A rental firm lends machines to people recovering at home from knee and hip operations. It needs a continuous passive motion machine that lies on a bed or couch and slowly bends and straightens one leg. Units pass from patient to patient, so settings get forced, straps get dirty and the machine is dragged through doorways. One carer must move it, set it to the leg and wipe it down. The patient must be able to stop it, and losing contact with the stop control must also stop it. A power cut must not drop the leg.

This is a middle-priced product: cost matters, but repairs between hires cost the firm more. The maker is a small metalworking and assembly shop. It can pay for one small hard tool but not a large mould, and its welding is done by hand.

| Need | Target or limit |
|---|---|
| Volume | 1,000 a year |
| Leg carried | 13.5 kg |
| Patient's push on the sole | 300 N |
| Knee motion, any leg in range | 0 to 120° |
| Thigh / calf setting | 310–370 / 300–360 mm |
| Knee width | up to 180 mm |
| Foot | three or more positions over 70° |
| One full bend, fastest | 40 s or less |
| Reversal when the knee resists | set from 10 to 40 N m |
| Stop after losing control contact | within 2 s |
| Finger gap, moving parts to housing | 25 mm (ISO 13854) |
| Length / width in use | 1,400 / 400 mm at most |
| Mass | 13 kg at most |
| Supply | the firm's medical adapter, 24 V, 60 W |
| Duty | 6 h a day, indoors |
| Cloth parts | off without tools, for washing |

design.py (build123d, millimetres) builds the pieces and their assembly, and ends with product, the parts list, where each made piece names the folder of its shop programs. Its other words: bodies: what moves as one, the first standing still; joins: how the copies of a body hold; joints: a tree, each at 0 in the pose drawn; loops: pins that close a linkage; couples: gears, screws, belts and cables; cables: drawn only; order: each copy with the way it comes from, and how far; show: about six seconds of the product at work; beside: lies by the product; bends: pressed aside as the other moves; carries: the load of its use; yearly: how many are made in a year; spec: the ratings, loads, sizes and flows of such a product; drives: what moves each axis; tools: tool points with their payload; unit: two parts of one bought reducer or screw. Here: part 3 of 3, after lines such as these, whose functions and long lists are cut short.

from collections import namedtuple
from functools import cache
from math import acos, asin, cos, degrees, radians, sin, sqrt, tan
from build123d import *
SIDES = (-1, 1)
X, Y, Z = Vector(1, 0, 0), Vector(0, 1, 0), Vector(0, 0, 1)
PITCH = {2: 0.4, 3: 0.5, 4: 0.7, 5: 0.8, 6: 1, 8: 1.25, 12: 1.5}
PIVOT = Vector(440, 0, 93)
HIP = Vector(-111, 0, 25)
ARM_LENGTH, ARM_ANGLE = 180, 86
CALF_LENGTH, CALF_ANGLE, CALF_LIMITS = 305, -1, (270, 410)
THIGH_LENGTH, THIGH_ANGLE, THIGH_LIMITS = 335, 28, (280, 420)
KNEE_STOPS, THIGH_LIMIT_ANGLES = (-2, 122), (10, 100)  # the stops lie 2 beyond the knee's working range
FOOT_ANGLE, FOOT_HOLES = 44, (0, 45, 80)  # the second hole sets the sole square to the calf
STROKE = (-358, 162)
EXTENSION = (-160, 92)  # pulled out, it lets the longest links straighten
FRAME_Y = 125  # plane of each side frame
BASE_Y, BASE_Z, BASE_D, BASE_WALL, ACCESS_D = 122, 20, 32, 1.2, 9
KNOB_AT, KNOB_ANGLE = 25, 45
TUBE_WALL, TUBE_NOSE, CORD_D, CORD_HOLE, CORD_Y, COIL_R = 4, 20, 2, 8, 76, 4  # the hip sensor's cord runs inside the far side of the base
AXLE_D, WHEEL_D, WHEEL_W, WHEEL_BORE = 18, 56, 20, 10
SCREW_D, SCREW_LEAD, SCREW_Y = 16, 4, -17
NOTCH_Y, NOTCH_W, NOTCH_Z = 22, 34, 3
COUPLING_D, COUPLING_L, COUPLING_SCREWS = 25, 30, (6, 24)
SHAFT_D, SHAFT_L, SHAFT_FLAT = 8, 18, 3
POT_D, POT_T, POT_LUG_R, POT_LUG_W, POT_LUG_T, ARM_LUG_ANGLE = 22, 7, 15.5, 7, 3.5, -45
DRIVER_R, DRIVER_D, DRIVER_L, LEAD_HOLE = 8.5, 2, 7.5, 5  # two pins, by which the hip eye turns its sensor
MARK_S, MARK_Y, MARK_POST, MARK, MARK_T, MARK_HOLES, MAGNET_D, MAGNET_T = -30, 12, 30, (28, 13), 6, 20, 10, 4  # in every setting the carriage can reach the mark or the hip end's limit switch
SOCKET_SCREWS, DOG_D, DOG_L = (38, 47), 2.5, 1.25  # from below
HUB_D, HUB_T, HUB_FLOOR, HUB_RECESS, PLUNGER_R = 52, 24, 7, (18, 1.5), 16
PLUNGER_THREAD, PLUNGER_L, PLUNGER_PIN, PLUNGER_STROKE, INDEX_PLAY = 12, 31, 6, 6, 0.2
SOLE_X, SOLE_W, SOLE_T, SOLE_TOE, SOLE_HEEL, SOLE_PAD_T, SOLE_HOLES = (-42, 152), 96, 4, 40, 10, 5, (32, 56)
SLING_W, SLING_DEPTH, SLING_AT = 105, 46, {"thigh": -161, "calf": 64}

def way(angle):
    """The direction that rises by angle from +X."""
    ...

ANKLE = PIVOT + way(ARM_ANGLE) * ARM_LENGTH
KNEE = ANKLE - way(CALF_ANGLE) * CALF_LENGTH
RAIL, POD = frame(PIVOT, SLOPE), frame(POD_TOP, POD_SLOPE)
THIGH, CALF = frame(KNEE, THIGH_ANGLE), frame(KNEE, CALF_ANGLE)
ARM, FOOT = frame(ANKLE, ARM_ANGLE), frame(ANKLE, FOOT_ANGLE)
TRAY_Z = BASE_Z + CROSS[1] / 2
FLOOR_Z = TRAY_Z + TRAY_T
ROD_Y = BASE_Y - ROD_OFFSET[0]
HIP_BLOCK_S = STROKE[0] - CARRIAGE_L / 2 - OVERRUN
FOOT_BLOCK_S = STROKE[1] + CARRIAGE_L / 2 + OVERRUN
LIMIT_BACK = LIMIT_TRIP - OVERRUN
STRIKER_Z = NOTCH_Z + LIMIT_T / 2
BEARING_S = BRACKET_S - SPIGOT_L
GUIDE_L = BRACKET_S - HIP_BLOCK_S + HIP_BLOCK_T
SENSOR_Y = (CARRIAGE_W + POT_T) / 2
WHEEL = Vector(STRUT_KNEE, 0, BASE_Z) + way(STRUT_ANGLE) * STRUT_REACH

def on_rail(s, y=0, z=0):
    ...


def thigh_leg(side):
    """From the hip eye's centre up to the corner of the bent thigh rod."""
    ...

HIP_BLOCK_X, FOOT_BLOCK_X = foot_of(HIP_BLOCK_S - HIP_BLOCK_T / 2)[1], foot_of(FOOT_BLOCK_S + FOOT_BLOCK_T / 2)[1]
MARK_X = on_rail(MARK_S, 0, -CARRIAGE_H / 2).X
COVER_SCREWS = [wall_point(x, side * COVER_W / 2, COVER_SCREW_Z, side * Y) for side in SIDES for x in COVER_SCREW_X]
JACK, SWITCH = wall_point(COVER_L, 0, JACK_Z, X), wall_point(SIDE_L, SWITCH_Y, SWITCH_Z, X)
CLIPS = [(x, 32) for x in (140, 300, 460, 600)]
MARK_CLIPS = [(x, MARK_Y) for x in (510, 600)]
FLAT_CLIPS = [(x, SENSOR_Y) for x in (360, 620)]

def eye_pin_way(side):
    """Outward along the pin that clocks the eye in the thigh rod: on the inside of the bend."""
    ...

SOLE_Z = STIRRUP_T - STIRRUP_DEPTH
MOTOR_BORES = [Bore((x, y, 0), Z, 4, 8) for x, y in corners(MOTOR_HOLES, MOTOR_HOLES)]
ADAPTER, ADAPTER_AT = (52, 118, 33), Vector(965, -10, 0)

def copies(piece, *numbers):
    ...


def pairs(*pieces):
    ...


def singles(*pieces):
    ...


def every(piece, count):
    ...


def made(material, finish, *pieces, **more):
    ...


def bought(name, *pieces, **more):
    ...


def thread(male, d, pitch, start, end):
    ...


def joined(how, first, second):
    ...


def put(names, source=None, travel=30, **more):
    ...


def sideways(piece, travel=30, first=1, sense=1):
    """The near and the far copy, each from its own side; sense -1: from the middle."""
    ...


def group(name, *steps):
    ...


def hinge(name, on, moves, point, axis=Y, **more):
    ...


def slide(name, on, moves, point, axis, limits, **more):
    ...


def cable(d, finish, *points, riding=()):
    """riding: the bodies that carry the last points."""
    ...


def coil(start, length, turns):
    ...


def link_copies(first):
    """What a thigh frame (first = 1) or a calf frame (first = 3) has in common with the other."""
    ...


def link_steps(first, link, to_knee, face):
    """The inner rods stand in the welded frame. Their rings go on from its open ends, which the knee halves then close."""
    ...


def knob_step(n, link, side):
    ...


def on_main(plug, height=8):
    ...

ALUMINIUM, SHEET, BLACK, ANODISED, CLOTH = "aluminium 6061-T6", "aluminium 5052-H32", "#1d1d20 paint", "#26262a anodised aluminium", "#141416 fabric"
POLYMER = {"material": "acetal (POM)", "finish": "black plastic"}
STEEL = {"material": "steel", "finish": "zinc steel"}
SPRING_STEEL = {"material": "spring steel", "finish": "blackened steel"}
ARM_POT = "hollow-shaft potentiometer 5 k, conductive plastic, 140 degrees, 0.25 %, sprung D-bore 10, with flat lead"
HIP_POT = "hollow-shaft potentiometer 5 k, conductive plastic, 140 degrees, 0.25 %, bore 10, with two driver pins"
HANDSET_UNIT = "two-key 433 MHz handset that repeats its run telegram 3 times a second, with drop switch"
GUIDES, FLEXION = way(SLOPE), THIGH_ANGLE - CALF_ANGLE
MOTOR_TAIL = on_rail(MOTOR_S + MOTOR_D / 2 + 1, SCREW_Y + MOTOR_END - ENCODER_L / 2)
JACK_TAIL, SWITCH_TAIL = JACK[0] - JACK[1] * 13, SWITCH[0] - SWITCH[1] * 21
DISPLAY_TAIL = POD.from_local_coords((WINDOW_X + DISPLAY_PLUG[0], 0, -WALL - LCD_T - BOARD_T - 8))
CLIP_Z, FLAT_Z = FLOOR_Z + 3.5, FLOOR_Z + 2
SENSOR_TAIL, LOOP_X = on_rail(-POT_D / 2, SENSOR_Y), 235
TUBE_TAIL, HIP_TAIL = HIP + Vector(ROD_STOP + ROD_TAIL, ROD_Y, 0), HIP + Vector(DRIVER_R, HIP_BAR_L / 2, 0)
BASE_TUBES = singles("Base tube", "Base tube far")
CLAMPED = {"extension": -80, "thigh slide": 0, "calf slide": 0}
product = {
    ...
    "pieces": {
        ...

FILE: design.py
        **made(ALUMINIUM, BLACK, "Base tube", "Base tube far", "Cross member", "Hip cross member", "Hip sleeve near", "Hip sleeve far", "Foot sleeve", "Collar", "Link tube"),
        **made(ALUMINIUM, ANODISED, "Extension rod", "Extension tube", "Wheel strut", "Wheel axle", "Hip bar", "Hip eye"),
        **made(ALUMINIUM, ANODISED, "Ankle hub near", "Ankle hub far", "Drive arm", "Carriage", "Hip block", "Foot block"),
        **made("steel 4130", "chrome", "Calf rod"),
        **made(ALUMINIUM, "aluminium", "Brace", "Motor bracket"),
        **made(SHEET, BLACK, "Tray", "Cradle", "Knee cap", "Foot bracket", "Foot plate"),
        **made("aluminium A380", BLACK, "Knee half"),
        **made("stainless steel 304", "polished stainless steel", "Thigh rod"),
        **made("stainless steel 303", "stainless steel", "Stub shaft", "Knee pin"),
        **made("phosphor bronze", "bronze", "Ankle bush"),
        **made("acetal (POM)", "white plastic", "Guide ring"),
        **made("fabric", CLOTH, "Sling", "Thigh strap", "Calf strap", "Foot strap", "Foot pad"),  # padded laminate with hook-and-loop faces
        **made("fabric", CLOTH, "Thigh binding", "Calf binding", "Thigh tape", "Calf tape", "Foot tape"),
        **bought("worm gear motor 24 V 35 W, 15:1, 225 rpm, 0.9 N m, suppressed, with Hall encoder", "Gearmotor", material="steel", finish="zinc steel", grams=520,
                 threads=[thread(False, 4, 0.7, bore.at, (*bore.at[:2], bore.depth)) for bore in MOTOR_BORES]),
        **bought("worm gear motor 24 V 35 W, 15:1, 225 rpm, 0.9 N m, suppressed, with Hall encoder", "Motor shaft", material="steel", finish="steel", grams=15),
        **bought("lead screw Tr16x4 with flanged bronze nut, ends machined", "Lead screw", material="steel", finish="steel", grams=760,
                 threads=[thread(True, 10, 0.75, (0, 0, BEARING_S + 7), (0, 0, BEARING_S - 2))]),
        **bought("lead screw Tr16x4 with flanged bronze nut, ends machined", "Lead nut", material="bronze", finish="bronze", grams=65),
        **bought("bearing lock nut KM0, M10x0.75", "Lock nut", **STEEL, grams=5, threads=[thread(False, 10, 0.75, (0, 0, 0), (0, 0, 4))]),
        **bought("jaw coupling D25 L30, 8 to 8", "Coupling", material="aluminium", finish="aluminium", grams=30,
                 threads=[thread(False, 5, 0.8, (0, COUPLING_D / 2, z), (0, SHAFT_D / 2, z)) for z in COUPLING_SCREWS]),
        **bought("BEARING 6000", "Bearing outer", "Bearing inner"),
        **bought(f"hardened and ground hollow linear shaft 16 h6 x 10 x {GUIDE_L:.0f}", "Guide rod", material="hardened shaft steel", finish="chrome"),
        **bought("linear ball bush KH1630", "Linear bush", material="steel", finish="steel", grams=28),
        **bought("microswitch SS-01GL, gold contacts, 0.1 A, normally closed", "Limit switch", material="PBT", finish="black plastic", grams=2),
        **bought("microswitch SS-01GL, gold contacts, 0.1 A, normally closed", "Switch lever", material="stainless spring steel 301", finish="stainless steel", grams=0.1, flexible=True),
        **bought("433 MHz receiver module 5 V with decoder, two momentary outputs and coiled aerial", "Receiver", material="FR4", finish="green", grams=6),
        **bought(ARM_POT, "Angle sensor", material="PBT", finish="black plastic", grams=5),
        **bought(ARM_POT, "Angle rotor", **POLYMER, grams=1),
        **bought(HIP_POT, "Hip sensor", material="aluminium", finish=ANODISED, grams=6, threads=[thread(False, 3, 0.5, (POT_LUG_R, 0, 0), (POT_LUG_R, 0, POT_LUG_T))]),
        **bought(HIP_POT, "Hip rotor", material="stainless steel", finish="stainless steel", grams=4),
        **bought("Hall proximity switch 5 V, open collector, trips at 10 mT, with lead", "Mark switch", material="PBT", finish="black plastic", grams=5),
        **bought("MAGNET 10x4", "Mark magnet"),
        **bought("strain-relief grommet for a hole of 8 and a cord of 2", "Grommet", material="rubber", finish="black rubber"),
        **bought("hook-and-loop tape 50 wide, hook side self-adhesive, loop side sew-on", "Pad hook tape", "Pad loop tape", material="fabric", finish=CLOTH, grams=3),
        **bought("sew-on hook tape, 100 wide", "Hook tape", material="fabric", finish=CLOTH, grams=3),
        **bought("star nut M5 with spring washers, for a 15 tube bore", "Star nut", **SPRING_STEEL, grams=5, threads=[thread(False, 5, 0.8, (0, 0, 0), (0, 0, 9))]),
        **bought("dog-point set screw ISO 4028 M4x5", "Socket screw", material="steel", finish="blackened steel", threads=[thread(True, 4, 0.7, (0, 0, 5 - DOG_L), (0, 0, 0))]),
        **bought("touch LCD module 5 V 0.3 W, 108 x 70", "LCD", material="glass", finish="black plastic", grams=60),
        **bought("JACK 5.5x2.1", "Jack"),

        **bought("thin panel nut M8x1", "Jack nut", **STEEL, threads=[thread(False, 8, 1, (0, 0, 0), (0, 0, 2))]),
        **bought("DC plug 5.5x2.1 with strain relief", "Plug", material="PVC", finish="black plastic", grams=6),
        **bought("round rocker switch KCD1, 20 mm, 6 A", "Power switch", material="PA6", finish="black plastic", grams=5),
        **bought("medical mains adapter 100-240 V to 24 V 60 W, class II", "Adapter", material="PC", finish="black plastic", grams=250),
        **bought(HANDSET_UNIT, "Handset", material="ABS", finish="white plastic", grams=40),
        **bought(HANDSET_UNIT, "Handset key", material="silicone", finish="dark grey plastic", grams=0.3),
        **bought(HANDSET_UNIT, "Handset aerial", material="brass", finish="chrome", grams=2),
        **bought("self-adhesive slot brush, two rows, 20 wide", "Slot brush", material="PA6", finish="black plastic", grams=5, flexible=True),
        **bought("self-adhesive cable clip 14 x 14", "Cable clip", material="PA6", finish="black plastic"),
        **bought("self-adhesive flat-cable clip 14 x 14", "Flat clip", material="PA6", finish="black plastic"),
        **bought("star knob 38 with stud M8x16", "Base knob", material="PA6", finish="black plastic", grams=22, threads=[thread(True, 8, 1.25, (0, 0, 16), (0, 0, 0))]),
        **bought("fluted knob 20 with stud M5x10", "Link knob", material="PA6", finish="black plastic", grams=6, threads=[thread(True, 5, 0.8, (0, 0, 10), (0, 0, 0))]),
        **bought("rubber-tyred wheel 56 x 20, bore 10", "Wheel", material="PP", finish="black rubber", grams=40),
        **bought("index plunger M12x1.5 with pull ring and rest position, sprung, hardened pin 6", "Plunger", **STEEL, grams=23, threads=[thread(True, PLUNGER_THREAD, PITCH[PLUNGER_THREAD], (0, 0, 0), (0, 0, -PLUNGER_L))]),
        **bought("index plunger M12x1.5 with pull ring and rest position, sprung, hardened pin 6", "Plunger pin", material="steel", finish="chrome", grams=12),
        **bought("steel spacer 10 x 6.2 x 20.5", "Wheel sleeve", **STEEL),
        **bought("washer ISO 7093 M6", "Wheel washer", **STEEL),
        **bought("washer ISO 7093 M5", "Knee washer", **STEEL),
        **bought("end washer 6.4 x 16 x 2", "Stub washer", material="steel", finish="blackened steel"),
        **bought("polymer sleeve bush 10 x 12 x 22", "Hip bush", **POLYMER),
        **bought("polymer flanged bush 10 x 12 x 7", "Knee bush", **POLYMER),
        **bought("steel-backed PTFE flanged bush 8 x 10 x 9.5", "Arm bush", material="steel, PTFE-lined", finish="zinc steel"),
        **bought("polymer spacer 10.2 x 26 x 7", "Hip spacer", **POLYMER),
        **bought("polymer thrust washer 10 x 18 x 1", "Thrust washer", **POLYMER),
        # The lock nut, the set screws, the ring screws and the screws of all pivots are set with threadlocker.
        **bought("CLINCH M4", "Clinch nut"),
        **bought("STANDOFF M3x8", "Standoff"),
        **bought("STANDOFF M3x30", "Mark post"),
        **bought("ISO4762 M5x12", "Frame bolt"),
        **bought("ISO4762 M4x6", "Rod screw"),
        **bought("ISO4762 M4x12", "Nut screw"),
        **bought("ISO4762 M4x20", "Striker"),
        **bought("ISO4762 M4x70", "Motor screw"),
        **bought("ISO4026 M5x10", "Set screw", "Coupling screw"),
        **bought("ISO10642 M5x16", "Arm screw", "Ring screw"),
        **bought("ISO7380 M4x8", "Sole screw", finish="blackened steel"),
        **bought("ISO7380 M5x10", "Knee screw"),
        **bought("ISO7380 M6x25", "Hip screw", finish="blackened steel"),
        **bought("ISO7380 M6x50", "Wheel bolt", finish="zinc steel"),
        **bought("ISO7380 M8x50", "Ankle bolt", finish="blackened steel"),
        **bought("ISO7045 M2x12", "Switch screw"),
        **bought("ISO7045 M3x8", "Board screw", "Cap screw", finish="zinc steel"),
        **bought("ISO7045 M3x10", "Sensor screw"),
        **bought("ISO7045 M3x12", "Mark screw", finish="stainless steel"),
        **bought("ISO7045 M3x16", "Lug screw", finish="blackened steel"),
        **bought("ISO7045 M4x8", "Cover screw", finish="zinc steel"),
        **bought("ISO7045 M5x16", "Brace screw", finish="zinc steel"),
        **bought("ISO7045 M6x16", "Stub screw", finish="zinc steel"),
        **bought("TAPPING 2.9x9.5", "Display screw"),
        **bought("ISO4032 M4", "Striker nut"),
        **bought("ISO7040 M8", "Ankle nut"),
        **bought("ISO7089 M4", "Cover washer", finish="zinc steel"),
        **bought("ISO7089 M4", "Sole washer", finish="blackened steel"),
        **bought("ISO7089 M5", "Frame washer", "Brace washer", finish="zinc steel"),
        **bought("ISO7089 M8", "Ankle washer"),
        **bought("spring pin ISO 8752 4x8", "Hub pin", **SPRING_STEEL),
        **bought("spring pin ISO 8752 4x6", "Eye pin", **SPRING_STEEL),
        **bought("spring pin ISO 8752 4x20", "Ankle stop", **SPRING_STEEL),
        **bought("spring pin ISO 8752 6x20", "Knee stop", **SPRING_STEEL),
    },
    "bodies": {
        "frame": ["Tray-1"],
        "spindle": singles("Lead screw", "Lock nut", "Coupling", "Motor shaft") + every("Bearing inner", 3) + pairs("Coupling screw"),
        "carriage": singles("Carriage", "Lead nut", "Oil felt", "Angle sensor", "Sensor screw", "Mark magnet") + every("Linear bush", 4) + pairs("Nut screw", "Arm bush", "Striker", "Striker nut"),
        "extension": singles("Hip bar", "Extension rod", "Extension tube", "Hip spacer", "Hip sensor", "Lug screw") + pairs("Rod screw", "Hip screw") + ["Grommet-2"],
        "thigh rods": pairs("Hip eye", "Hip bush", "Eye pin", "Thigh rod", "Star nut", "Guide ring", "Ring screw") + ["Hip rotor-1"],
        "thigh": link_copies(1) + singles("Thigh strap", "Thigh tape") + pairs("Thigh binding"),
        "calf": link_copies(3) + singles("Calf strap", "Calf tape") + pairs("Calf binding", "Thrust washer", "Knee pin", "Knee washer", "Knee screw"),
        "arms": singles("Ankle hub near", "Ankle hub far", "Brace", "Angle rotor") + copies("Star nut", 3, 4) + copies("Guide ring", 3, 4) + copies("Ring screw", 3, 4) + every("Arm screw", 4)
        + pairs("Calf rod", "Hub pin", "Drive arm", "Stub shaft", "Stub washer", "Stub screw", "Brace washer", "Brace screw", "Ankle stop", "Ankle bolt", "Ankle bush", "Ankle washer", "Ankle nut", "Plunger"),
        "foot": singles("Foot bracket", "Foot plate", "Pad hook tape", "Pad loop tape", "Foot pad", "Foot strap", "Foot tape") + every("Sole washer", 4) + every("Sole screw", 4),
        "near plunger": ["Plunger pin-1"],
        "far plunger": ["Plunger pin-2"],
        "near wheel": ["Wheel-1"],
        "far wheel": ["Wheel-2"],
    },
    "joins": [
        # The base and the two link frames are TIG-welded in jigs.
        *joined("weld", BASE_TUBES, 2 * ["Cross member-1"]),
        *joined("weld", singles("Hip sleeve near", "Hip sleeve far"), 2 * ["Hip cross member-1"]),
        *joined("weld", singles("Hip sleeve near", "Hip sleeve far") + pairs("Foot sleeve"), 2 * BASE_TUBES),
        *joined("weld", 2 * every("Collar", 4), copies("Cradle", 1, 1, 2, 2) + every("Link tube", 4)),
        *joined("press", every("Clinch nut", 8), 8 * ["Tray-1"]),
        *joined("press", every("Standoff", 4) + pairs("Mark post"), 6 * ["Tray-1"]),
        ["Grommet-1", "Tray-1", "snap"],
        ["Grommet-2", "Extension tube-1", "press"],
        *joined("glue", every("Cable clip", 6) + pairs("Flat clip"), 8 * ["Tray-1"]),
        *joined("glue", every("Buffer", 4), 2 * ["Hip block-1"] + 2 * ["Foot block-1"]),
        *joined("press", every("Bearing inner", 3), 3 * ["Lead screw-1"]),
        *joined("press", every("Linear bush", 4) + pairs("Arm bush"), 6 * ["Carriage-1"]),
        ["Oil felt-1", "Carriage-1", "press"],
        *joined("glue", pairs("Slot lip", "Display rail"), 4 * ["Cover-1"]),
        *joined("glue", pairs("Slot brush"), pairs("Slot lip")),
        ["Panel-1", "Cover-1", "glue"],
        ["LCD-1", "Display board-1", "solder"],
        ["Receiver-1", "Main board-1", "solder"],
        ["Power switch-1", "Cover-1", "snap"],
        ["Plug-1", "Jack-1", "press"],  # the jack's contact spring holds it
        *joined("press", pairs("Eye pin", "Hip bush"), pairs("Thigh rod", "Hip eye")),
        ["Mark magnet-1", "Carriage-1", "glue"],
        *joined("press", every("Knee bush", 4) + every("Knee stop", 4), 2 * every("Knee half", 4)),
        *joined("press", pairs("Hub pin", "Ankle stop"), 2 * singles("Ankle hub near", "Ankle hub far")),
        *joined("glue", pairs("Hip eye"), pairs("Thigh rod")),  # it fills the play; the pin clocks and holds
        *joined("press", every("Star nut", 4), pairs("Thigh rod", "Calf rod")),
        *joined("press", pairs("Calf rod"), singles("Ankle hub near", "Ankle hub far")),
        ["Pad hook tape-1", "Foot plate-1", "glue"],
        ["Pad loop tape-1", "Foot pad-1", "sew"],
        *joined("sew", singles("Thigh strap", "Calf strap") + pairs("Hook tape"), 2 * pairs("Sling")),
        *joined("sew", pairs("Thigh binding", "Calf binding"), 2 * ["Thigh strap-1"] + 2 * ["Calf strap-1"]),
        *joined("sew", singles("Thigh tape", "Calf tape", "Foot tape"), singles("Thigh strap", "Calf strap", "Foot strap")),
        ["Foot strap-1", "Foot plate-1", "tie"],  # wound round the plate through its slots, and closed on itself by hook and loop; it comes off for washing
    ],
    # The knee works from 0 to 120 degrees. The slot gives a sweep of about 90, which the extension places in that range: links of 335 and 305 go from 0 to 86
    # with it 80 out and from 30 to 114 with it pushed in (to 120 with 350 and 355); links of 420 and 410 go from 0 to 91 with it pulled out.
    # For a straight leg the extension is pulled out until the thigh cradle comes down ahead of the cover. In deep flexion the slings touch and crumple.
    # Thigh and calf each have an absolute sensor, at the hip and at the arm pivot. Their difference is the knee's angle, whatever the set lengths.
    # The arms' angle and the carriage's place give the gap under the foot plate; with the thigh's angle they give the lengths, and the gap under the thigh cradle.
    # The carriage turns back at the set angles, and 30 above the cover (35 at its end), which leaves 25 for a finger (ISO 13854) with the sensors 0.4 degrees out.
    # After an adjustment the first stroke only bends, which lifts the cradle; a knob that slips or is moved stops the machine.
    # A knob or plunger holds each setting on both sides; holds_by names the near one
    # The hip has no stops of its own: its range is what the linkage gives it
    "joints": [
        slide("carriage", "frame", "carriage", PIVOT, GUIDES, STROKE, after={"extension": EXTENSION[1], "calf slide": 350 - CALF_LENGTH, "thigh slide": 350 - THIGH_LENGTH}),
        hinge("spindle", "frame", "spindle", on_rail(0, SCREW_Y), GUIDES),
        slide("extension", "frame", "extension", HIP + Y * -ROD_Y, X, EXTENSION, after={"carriage": -100}, holds_by=["Base knob-1", "Extension rod-1"]),
        hinge("hip", "extension", "thigh rods", HIP, -Y, range=[v - THIGH_ANGLE for v in THIGH_LIMIT_ANGLES]),
        slide("thigh slide", "thigh rods", "thigh", KNEE - Y * FRAME_Y, way(THIGH_ANGLE), [v - THIGH_LENGTH for v in THIGH_LIMITS], holds_by=["Link knob-1", "Thigh rod-1"]),
        hinge("knee", "thigh", "calf", KNEE, range=[v - FLEXION for v in KNEE_STOPS]),
        slide("calf slide", "calf", "arms", ANKLE - Y * FRAME_Y, way(CALF_ANGLE), [v - CALF_LENGTH for v in CALF_LIMITS], holds_by=["Link knob-3", "Calf rod-1"]),
        *(slide(f"{name} plunger", "arms", f"{name} plunger", ARM.from_local_coords((PLUNGER_R, side * FRAME_Y, 0)), side * Y, (0, PLUNGER_STROKE)) for name, side in zip(("near", "far"), SIDES)),
        hinge("ankle", "arms", "foot", ANKLE, -Y, range=[0, FOOT_HOLES[-1]], after={"near plunger": PLUNGER_STROKE, "far plunger": PLUNGER_STROKE}, holds_by=["Plunger pin-1", "Foot bracket-1"]),
        *(hinge(f"{name} wheel", "frame", f"{name} wheel", WHEEL + Y * side * (BASE_Y + WHEEL_W)) for name, side in zip(("near", "far"), SIDES)),
    ],
    "bends": [[f"Switch lever-{n}", f"Striker-{n}"] for n in (1, 2)] + [[f"Slot brush-{n}", f"Stub shaft-{n}"] for n in (1, 2)],
    "loops": [{"between": ["arms", "carriage"], "at": list(PIVOT), "axis": list(Y)}],
    "couples": [{"follows": "spindle", "drive": "carriage", "ratio": -360 / SCREW_LEAD, "between": ["Lead screw-1", "Lead nut-1"], "unit": True}],
    # 0.9 N m at 35% on a lead of 4 give 495 N. A leg's weight asks 120 N at most. Screw and worm lock themselves.
    # The overload reversal is a torque at the knee, set on the panel from 10 to 40 N m. The controller divides it by the lever at each place (carriage travel
    # by knee angle, both measured) and adds the load of the relaxed leg, up to 410 N in all: in deep flexion, at a lever of 0.4 m, the usual 20 N m are 50 N.
    # The bridge's current limit follows at 1.5 times that torque, but never above the motor's rated 1.5 A.
    "drives": [{"joint": "carriage", "by": ["Gearmotor-1", "Motor shaft-1"], "rated": 410, "peak": 495, "speed": 15, "brake": False}],
    "tools": [{"on": "Sling-2", "at": list(CALF.from_local_coords((SLING_AT["calf"] + SLING_W / 2, 0, -SLING_DEPTH))), "payload_kg": 13.5}],
    "carries": [{"on": ["Sling-1"], "newtons": 83}, {"on": ["Sling-2"], "newtons": 38}, {"on": ["Foot plate-1"], "newtons": 11}],
    "beside": singles("Handset", "Handset aerial", "Adapter") + pairs("Handset key"),
    # 24 V, 2.5 A: adapter, plug, jack, power switch, main board (fuse F1, 2 A slow); the jack's minus goes straight to the board.
    # Motor, 24 V, held to its rated 1.5 A or less: H-bridge U1 with its shunt, stop relay K1, plug J2.
    # 5 V, 0.5 A, from converter U2: controller, watchdog U4, receiver, relay coil, buzzer; encoder on J3; display board and LCD on J6;
    # arm sensor on J8, hip sensor on J9; on J10 the mark switch, which gives the encoder its zero.
    # Stop: from its start key until its stop key or a fall, the handset repeats a run telegram. Each one retriggers the 1 s timer U5 in K1's coil circuit.
    # A stop telegram clears the timer at once; a flat cell or a jammed band lets it run out. K1 then parts the motor from the bridge and shorts it,
    # whatever the controller does. It also drops when the watchdog resets a hung controller.
    # Without a handset, the panel's hold-to-run key, on a chip and a core of its own, holds K1 in for as long as a carer touches it.
    # Limits: comparator U7 shuts the bridge's input for one direction at a knee of -1 and 121 degrees, and at the arms' and the thigh's angle that leave
    # 25 above the cover. Its thresholds stay in U8's own memory; the thigh's is written anew for each setting.
    # Limit switches on J4 and J5 end the slot: each lies in the bridge's input for its own direction, carries 1 mA, and is read back by the controller.
    # No two sockets on the main board take the same plug.
    # The grey leads and the adapter's cord have two to four cores in one sheath.
    "cables": [
        cable(4, "black rubber", (JACK[0] + JACK[1] * 28, JACK[1]), (Vector(885, -25, 78), Vector(2, -1, -1)), (Vector(945, -100, 20), Vector(1, -0.6, -0.3)), (ADAPTER_AT + Vector(0, -ADAPTER[1] / 2, 16), Y)),
        cable(2, "red plastic", (JACK_TAIL + Y * 1.5, -X), (Vector(768, 25, 96), Y), (Vector(752, 52, 86), Y), (SWITCH_TAIL - Y * 3.5, X)),
        # The leads from the cover have loops, so that it lifts far enough to pull their plugs.
        cable(2, "red plastic", (SWITCH_TAIL + Y * 3.5, -X), (Vector(750, 72, 98), Z), (Vector(775, 40, 122), -Y), (Vector(780, -40, 112), Vector(0, -0.5, -1)), (Vector(786, -10, 74), Y), (on_main("supply") + Y * 1.25, -Z)),
        cable(2, "black plastic", (JACK_TAIL - Y * 1.5, -X), (Vector(770, -30, 106), -Y), (Vector(770, -68, 90), -Z), (Vector(783, -25, 68), Y), (on_main("supply") - Y * 1.25, -Z)),
        cable(2, "red plastic", (MOTOR_TAIL + Vector(-4, 0, -15.5), -Z), (Vector(730, 70, 68), Vector(1, -1, -0.4)), (on_main("motor") + X * 1.25, -Z)),
        cable(2, "black plastic", (MOTOR_TAIL + Vector(-8, 0, -14), -Z), (Vector(726, 67, 66), Vector(1, -1, -0.4)), (on_main("motor") - X * 1.25, -Z)),
        cable(3, "grey plastic", (MOTOR_TAIL + X * 16, X), (Vector(755, 60, 108), -Y), (Vector(765, 22, 75), -Z), (on_main("encoder"), -Z)),
        *(cable(1.2, f"{colour} plastic", (DISPLAY_TAIL + Y * 2 * k, -POD.z_dir), (Vector(752 + 2 * k, -35, 122), -Y), (Vector(750 + 2 * k, -80, 100), -Z), (Vector(757 + 2 * k, -45, 80), Y), (on_main("display") + Y * 2.5 * k, -Z))
          for k, colour in zip((2, 1, 0, -1, -2), ("red", "yellow", "white", "blue", "black"))),
        cable(3, "grey plastic", (on_rail(HIP_BLOCK_S - LIMIT_BACK - 6.3, NOTCH_Y, STRIKER_Z), -X), (Vector(17, 26, 58), -Z), (Vector(45, CLIPS[0][1], CLIP_Z + 2), X),
              *((Vector(x + dx, y, CLIP_Z), X) for x, y in CLIPS for dx in (-9, 9)), (Vector(655, 32, CLIP_Z + 2), X), (Vector(700, 28, 62), X), (Vector(745, 5, 68), Vector(1, -1, 0)), (on_main("hip limit"), -Z)),
        cable(3, "grey plastic", (on_rail(FOOT_BLOCK_S + LIMIT_BACK + 6.3, NOTCH_Y, STRIKER_Z), GUIDES), (Vector(680, 24, 92), Vector(0.4, 0, -1)), (Vector(715, 18, 74), X), (Vector(755, -30, 70), Vector(1, -1, 0)), (on_main("foot limit"), -Z)),
        cable(3, "grey plastic", (Vector(MARK_X + MARK[0] / 2, MARK_Y, TRAY_Z + MARK_POST + MARK_T / 2), X), *((Vector(x + dx, y, CLIP_Z), X) for x, y in MARK_CLIPS for dx in (-9, 9)),
              (Vector(645, MARK_Y, CLIP_Z + 2), X), (Vector(683, MARK_Y, 63), X), (on_main("mark"), -Z)),
        # The arm sensor's flat lead, 5 wide, is clipped down at the middle of the stroke and rolls on the tray in a loop of radius 20 or more.
        cable(0.5, "white plastic", (on_main("arm angle"), Z), (Vector(700, 70, 58), Vector(-1, 2, 0)), (Vector(670, SENSOR_Y, 40), Vector(-1, 0, -0.3)),
              *((Vector(x + dx, y, FLAT_Z), -X) for x, y in FLAT_CLIPS[::-1] for dx in (9, -9)), (Vector(LOOP_X, SENSOR_Y, FLAT_Z), -X),
              (Vector(LOOP_X - 24, SENSOR_Y, FLAT_Z + 24), Z), (Vector(LOOP_X, SENSOR_Y, FLAT_Z + 48), GUIDES), (SENSOR_TAIL, GUIDES), riding=["carriage"]),
        # The hip sensor's three-core cord runs through the cross member, the far base tube and the extension tube. Its coil, 220 long when closed, stretches to 550.
        cable(CORD_D, "black rubber", (on_main("hip angle"), Z), (Vector(706, 56, 68), -X), (Vector(666, CORD_Y - 4, 58), Vector(-1, 0.3, -0.3)),
              (Vector(FOOT_BLOCK_X, CORD_Y, FLOOR_Z + 3), -Z), (Vector(FOOT_BLOCK_X, CORD_Y, TRAY_Z - 3), -Z), (Vector(FOOT_BLOCK_X, CORD_Y + 8, BASE_Z), Y),
              (Vector(FOOT_BLOCK_X, BASE_Y - 12, BASE_Z), Y), (Vector(FOOT_BLOCK_X - 12, BASE_Y, BASE_Z), -X), *coil(Vector(FOOT_BLOCK_X - 25, BASE_Y, BASE_Z), 360, 12),
              (TUBE_TAIL + X * 5, -X), (TUBE_TAIL - X * 15, -X), (HIP + Vector(DRIVER_R + 12, ROD_Y + 1, 0), -X), (HIP_TAIL, Vector(-0.5, -1, 0)), riding=4 * ["extension"]),
    ],
    "order": [
        put(singles("Hip cross member", "Cross member")),
        *(step for n, name in ((1, "near"), (2, "far")) for step in (
            group(f"{name} side", put(BASE_TUBES[n - 1]), put(f"Hip sleeve {name}-1", -X), put(f"Foot sleeve-{n}", X)),
            put(f"@{name} side", SIDES[n - 1] * Y))),
        group("tray", put("Tray-1"), put(every("Clinch nut", 4), -COVER_SCREWS[0][1], 10), put(copies("Clinch nut", 5, 6, 7, 8), -COVER_SCREWS[-1][1], 10),
              put(every("Standoff", 4), -Z, 12), put(pairs("Mark post"), -Z, 35), put("Mark switch-1", Z, 10), put(pairs("Mark screw"), Z, 15),
              put(every("Cable clip", 6) + pairs("Flat clip") + ["Grommet-1"], Z, 10)),
        put("@tray", Z),
        group("main board", put("Main board-1"), put("Receiver-1", Z, 10)),
        put("@main board", Z), put(every("Board screw", 4), Z, 12),
        group("drive", put("Carriage-1"), put(pairs("Linear bush"), -GUIDES, 35), put(copies("Linear bush", 3, 4), GUIDES, 35), put("Oil felt-1", GUIDES, 55),
              put(singles("Lead screw", "Lead nut"), GUIDES, 450), put(pairs("Nut screw"), GUIDES, 20),
              *(put(f"{piece}-{n}", sense * GUIDES, 25) for n, sense in zip((1, 2), SIDES) for piece in ("Striker nut", "Striker")),
              put("Mark magnet-1", -RAIL.z_dir, 10), *sideways("Arm bush", 15), put(singles("Angle sensor", "Angle rotor"), Y, 15), put("Sensor screw-1", Y, 15), put(pairs("Guide rod"), GUIDES, 450),
              put(pairs("Buffer"), -GUIDES, 20), put(copies("Buffer", 3, 4), GUIDES, 25),
              put(singles("Bearing outer", "Bearing inner"), -GUIDES, 15), put("Hip block-1", -GUIDES, 20), put("Foot block-1", GUIDES, 50),
              put(["Bearing outer-2", "Bearing inner-2"], GUIDES, 45), put(["Bearing outer-3", "Bearing inner-3"], GUIDES, 40), put("Lock nut-1", GUIDES),
              put(every("Set screw", 4), RAIL.z_dir, 15),
              put(pairs("Limit switch", "Switch lever"), RAIL.z_dir, 20), put(every("Switch screw", 4), RAIL.z_dir, 20),
              put("Motor bracket-1", GUIDES, 30), put("Coupling-1", GUIDES, 45), put(singles("Gearmotor", "Motor shaft"), GUIDES, 25),
              put(every("Motor screw", 4), -GUIDES, 75), put(pairs("Coupling screw"), RAIL.z_dir, 25)),
        put("@drive", Z, 40),
        put(every("Frame washer", 4), -Z, 25), put(every("Frame bolt", 4), -Z, 40),
        group("cover", put("Cover-1"), *sideways("Slot lip", 20, sense=-1), *sideways("Slot brush", 20, sense=-1),
              # The glass locates the display in the window while the rails are bonded.
              group("display", put("Display board-1"), put("LCD-1", POD.z_dir, 10), put(pairs("Display rail"), POD.z_dir, 20), put(every("Display screw", 4), -POD.z_dir, 12)),
              put("@display", -POD.z_dir, 150), put("Panel-1", POD.z_dir, 10),
              put("Jack-1", JACK[1], 20), put("Jack nut-1", -JACK[1], 15), put("Power switch-1", SWITCH[1])),
        put("@cover", Z, 130),
        *(put(copies(piece, *range(first, first + 4)), COVER_SCREWS[first][1], 12) for piece in ("Cover washer", "Cover screw") for first in (1, 5)),
        group("extension tube", put("Extension tube-1"), put("Grommet-2", X, 10)),
        put("Extension rod-1", -X, 250), put("@extension tube", -X, 250), put(pairs("Rod screw"), -Z, 25),
        group("wheel frame", put("Wheel axle-1"), *sideways("Wheel strut"), *sideways("Wheel washer"), *sideways("Wheel sleeve"), *sideways("Wheel"),
              *sideways("Wheel washer", first=3), *sideways("Wheel bolt", 55)),
        put("@wheel frame", X, 80),
        *(put(f"Base knob-{n}", Vector(0, side * cos(radians(KNOB_ANGLE)), sin(radians(KNOB_ANGLE))), 20) for n, side in zip((1, 2, 3, 4), 2 * SIDES)),
        group("thigh cradle", put("Cradle-1"), *sideways("Collar"), put(pairs("Link tube"), way(THIGH_ANGLE), 20)),
        group("calf cradle", put("Cradle-2"), *sideways("Collar", first=3), put(copies("Link tube", 3, 4), -way(CALF_ANGLE), 20)),
        group("thigh", put("Hip bar-1"),
              *(step for n, side in zip((1, 2), SIDES) for step in (
                  group(f"thigh rod {n}", put(f"Hip eye-{n}"), put(f"Hip bush-{n}", side * Y), put(f"Thigh rod-{n}", thigh_leg(side).normalized()),
                        put(f"Eye pin-{n}", eye_pin_way(side), 12), put(f"Star nut-{n}", way(THIGH_ANGLE), 15)),
                  put(f"@thigh rod {n}", side * Y, 35))),
              put("Hip spacer-1", -Y, 15), put(singles("Hip sensor", "Hip rotor"), Y, 20),
              put("@thigh cradle", way(THIGH_ANGLE), 130), *link_steps(1, THIGH, way(THIGH_ANGLE), Y),
              knob_step(1, THIGH, -1), knob_step(2, THIGH, 1)),
        group("calf", put("@calf cradle"),
              *(step for n, name in ((1, "near"), (2, "far")) for step in (
                  group(f"calf rod {n}", put(f"Ankle hub {name}-1"), put(f"Calf rod-{n}", -way(CALF_ANGLE)), put(f"Hub pin-{n}", -SIDES[n - 1] * Y, 15), put(f"Star nut-{n + 2}", -way(CALF_ANGLE), 15)),
                  put(f"@calf rod {n}", way(CALF_ANGLE), 150))),
              *link_steps(3, CALF, -way(CALF_ANGLE), -Y), knob_step(3, CALF, -1), knob_step(4, CALF, 1),
              *sideways("Drive arm", sense=-1), put(pairs("Arm screw"), Y, 20), put(copies("Arm screw", 3, 4), -Y, 20),
              put("Brace-1", -X), *sideways("Brace washer"), *sideways("Brace screw"),
              group("foot", put("Foot bracket-1"), put("Foot plate-1", FOOT.z_dir), put(every("Sole washer", 4), -FOOT.z_dir, 10), put(every("Sole screw", 4), -FOOT.z_dir, 12),
                    group("foot pad", put("Foot pad-1"), put(singles("Pad loop tape", "Pad hook tape"), -FOOT.z_dir, 10)), put("@foot pad", FOOT.z_dir)),
              put("@foot", way(FOOT_ANGLE), 80), *sideways("Ankle bush", 25, sense=-1), *sideways("Ankle bolt", 55), *sideways("Ankle washer", 20, sense=-1), *sideways("Ankle nut", 20, sense=-1),
              *(put(f"Ankle stop-{n}", path=[list(-25 * side * Y), list(120 * FOOT.z_dir)]) for n, side in zip((1, 2), SIDES)),
              put(singles("Plunger", "Plunger pin"), -Y, 40), put(["Plunger-2", "Plunger pin-2"], Y, 40)),
        group("leg frame", put("@thigh"), put(pairs("Thrust washer"), -Y, 10), put("@calf", -Y, 40),
              put(pairs("Knee pin"), -Y), put(pairs("Knee washer"), Y, 15), put(pairs("Knee screw"), Y, 20),
              put(pairs("Knee cap"), Y, 10), put(copies("Knee cap", 3, 4), -Y, 10), put(every("Cap screw", 4), Y, 12), put(copies("Cap screw", 5, 6, 7, 8), -Y, 12)),
        *sideways("Stub shaft", 35), put("@leg frame", way(ARM_ANGLE), 150),
        *sideways("Hip screw"), put("Lug screw-1", Y, 20), *sideways("Stub washer"), *sideways("Stub screw", 20),
        *(step for n, limb, link in ((1, "Thigh", THIGH), (2, "Calf", CALF)) for step in (
            group(f"{limb.lower()} cuff", put(f"Sling-{n}"), put(f"Hook tape-{n}", link.x_dir, 110), put(f"{limb} strap-1", link.z_dir, 60),
                  put(pairs(f"{limb} binding") + singles(f"{limb} tape"), link.z_dir, 100)),
            put(f"@{limb.lower()} cuff", in_place="wound"))),
        group("foot cuff", put("Foot strap-1"), put("Foot tape-1", FOOT.z_dir, 100)), put("@foot cuff", in_place="threaded"),
        put("Plug-1", JACK[1], 15), put("Adapter-1", Z),
        put(singles("Handset", "Handset aerial") + pairs("Handset key"), Z),
    ],
    "show": [
        {"move": {"carriage": 0, **CLAMPED}, "seconds": 0.6},
        {"move": {"carriage": 10, **CLAMPED}, "seconds": 0.5},
        {"move": {"carriage": -355, **CLAMPED}, "seconds": 2.8},
        {"move": {"carriage": 0, **CLAMPED}, "seconds": 2.6},
    ],
    "spec": {
        "grams": 11800, "volts": 24, "watts": 60,
        # A patient's push on the sole. Frame and guides take it; the overload reversal answers only to a knee that resists the stroke.
        "loads": [{"on": "Foot plate-1", "newtons": 300, "way": list(-FOOT.z_dir), "at": list(FOOT.from_local_coords((90, 0, SOLE_Z + SOLE_T)))}],
    },
}
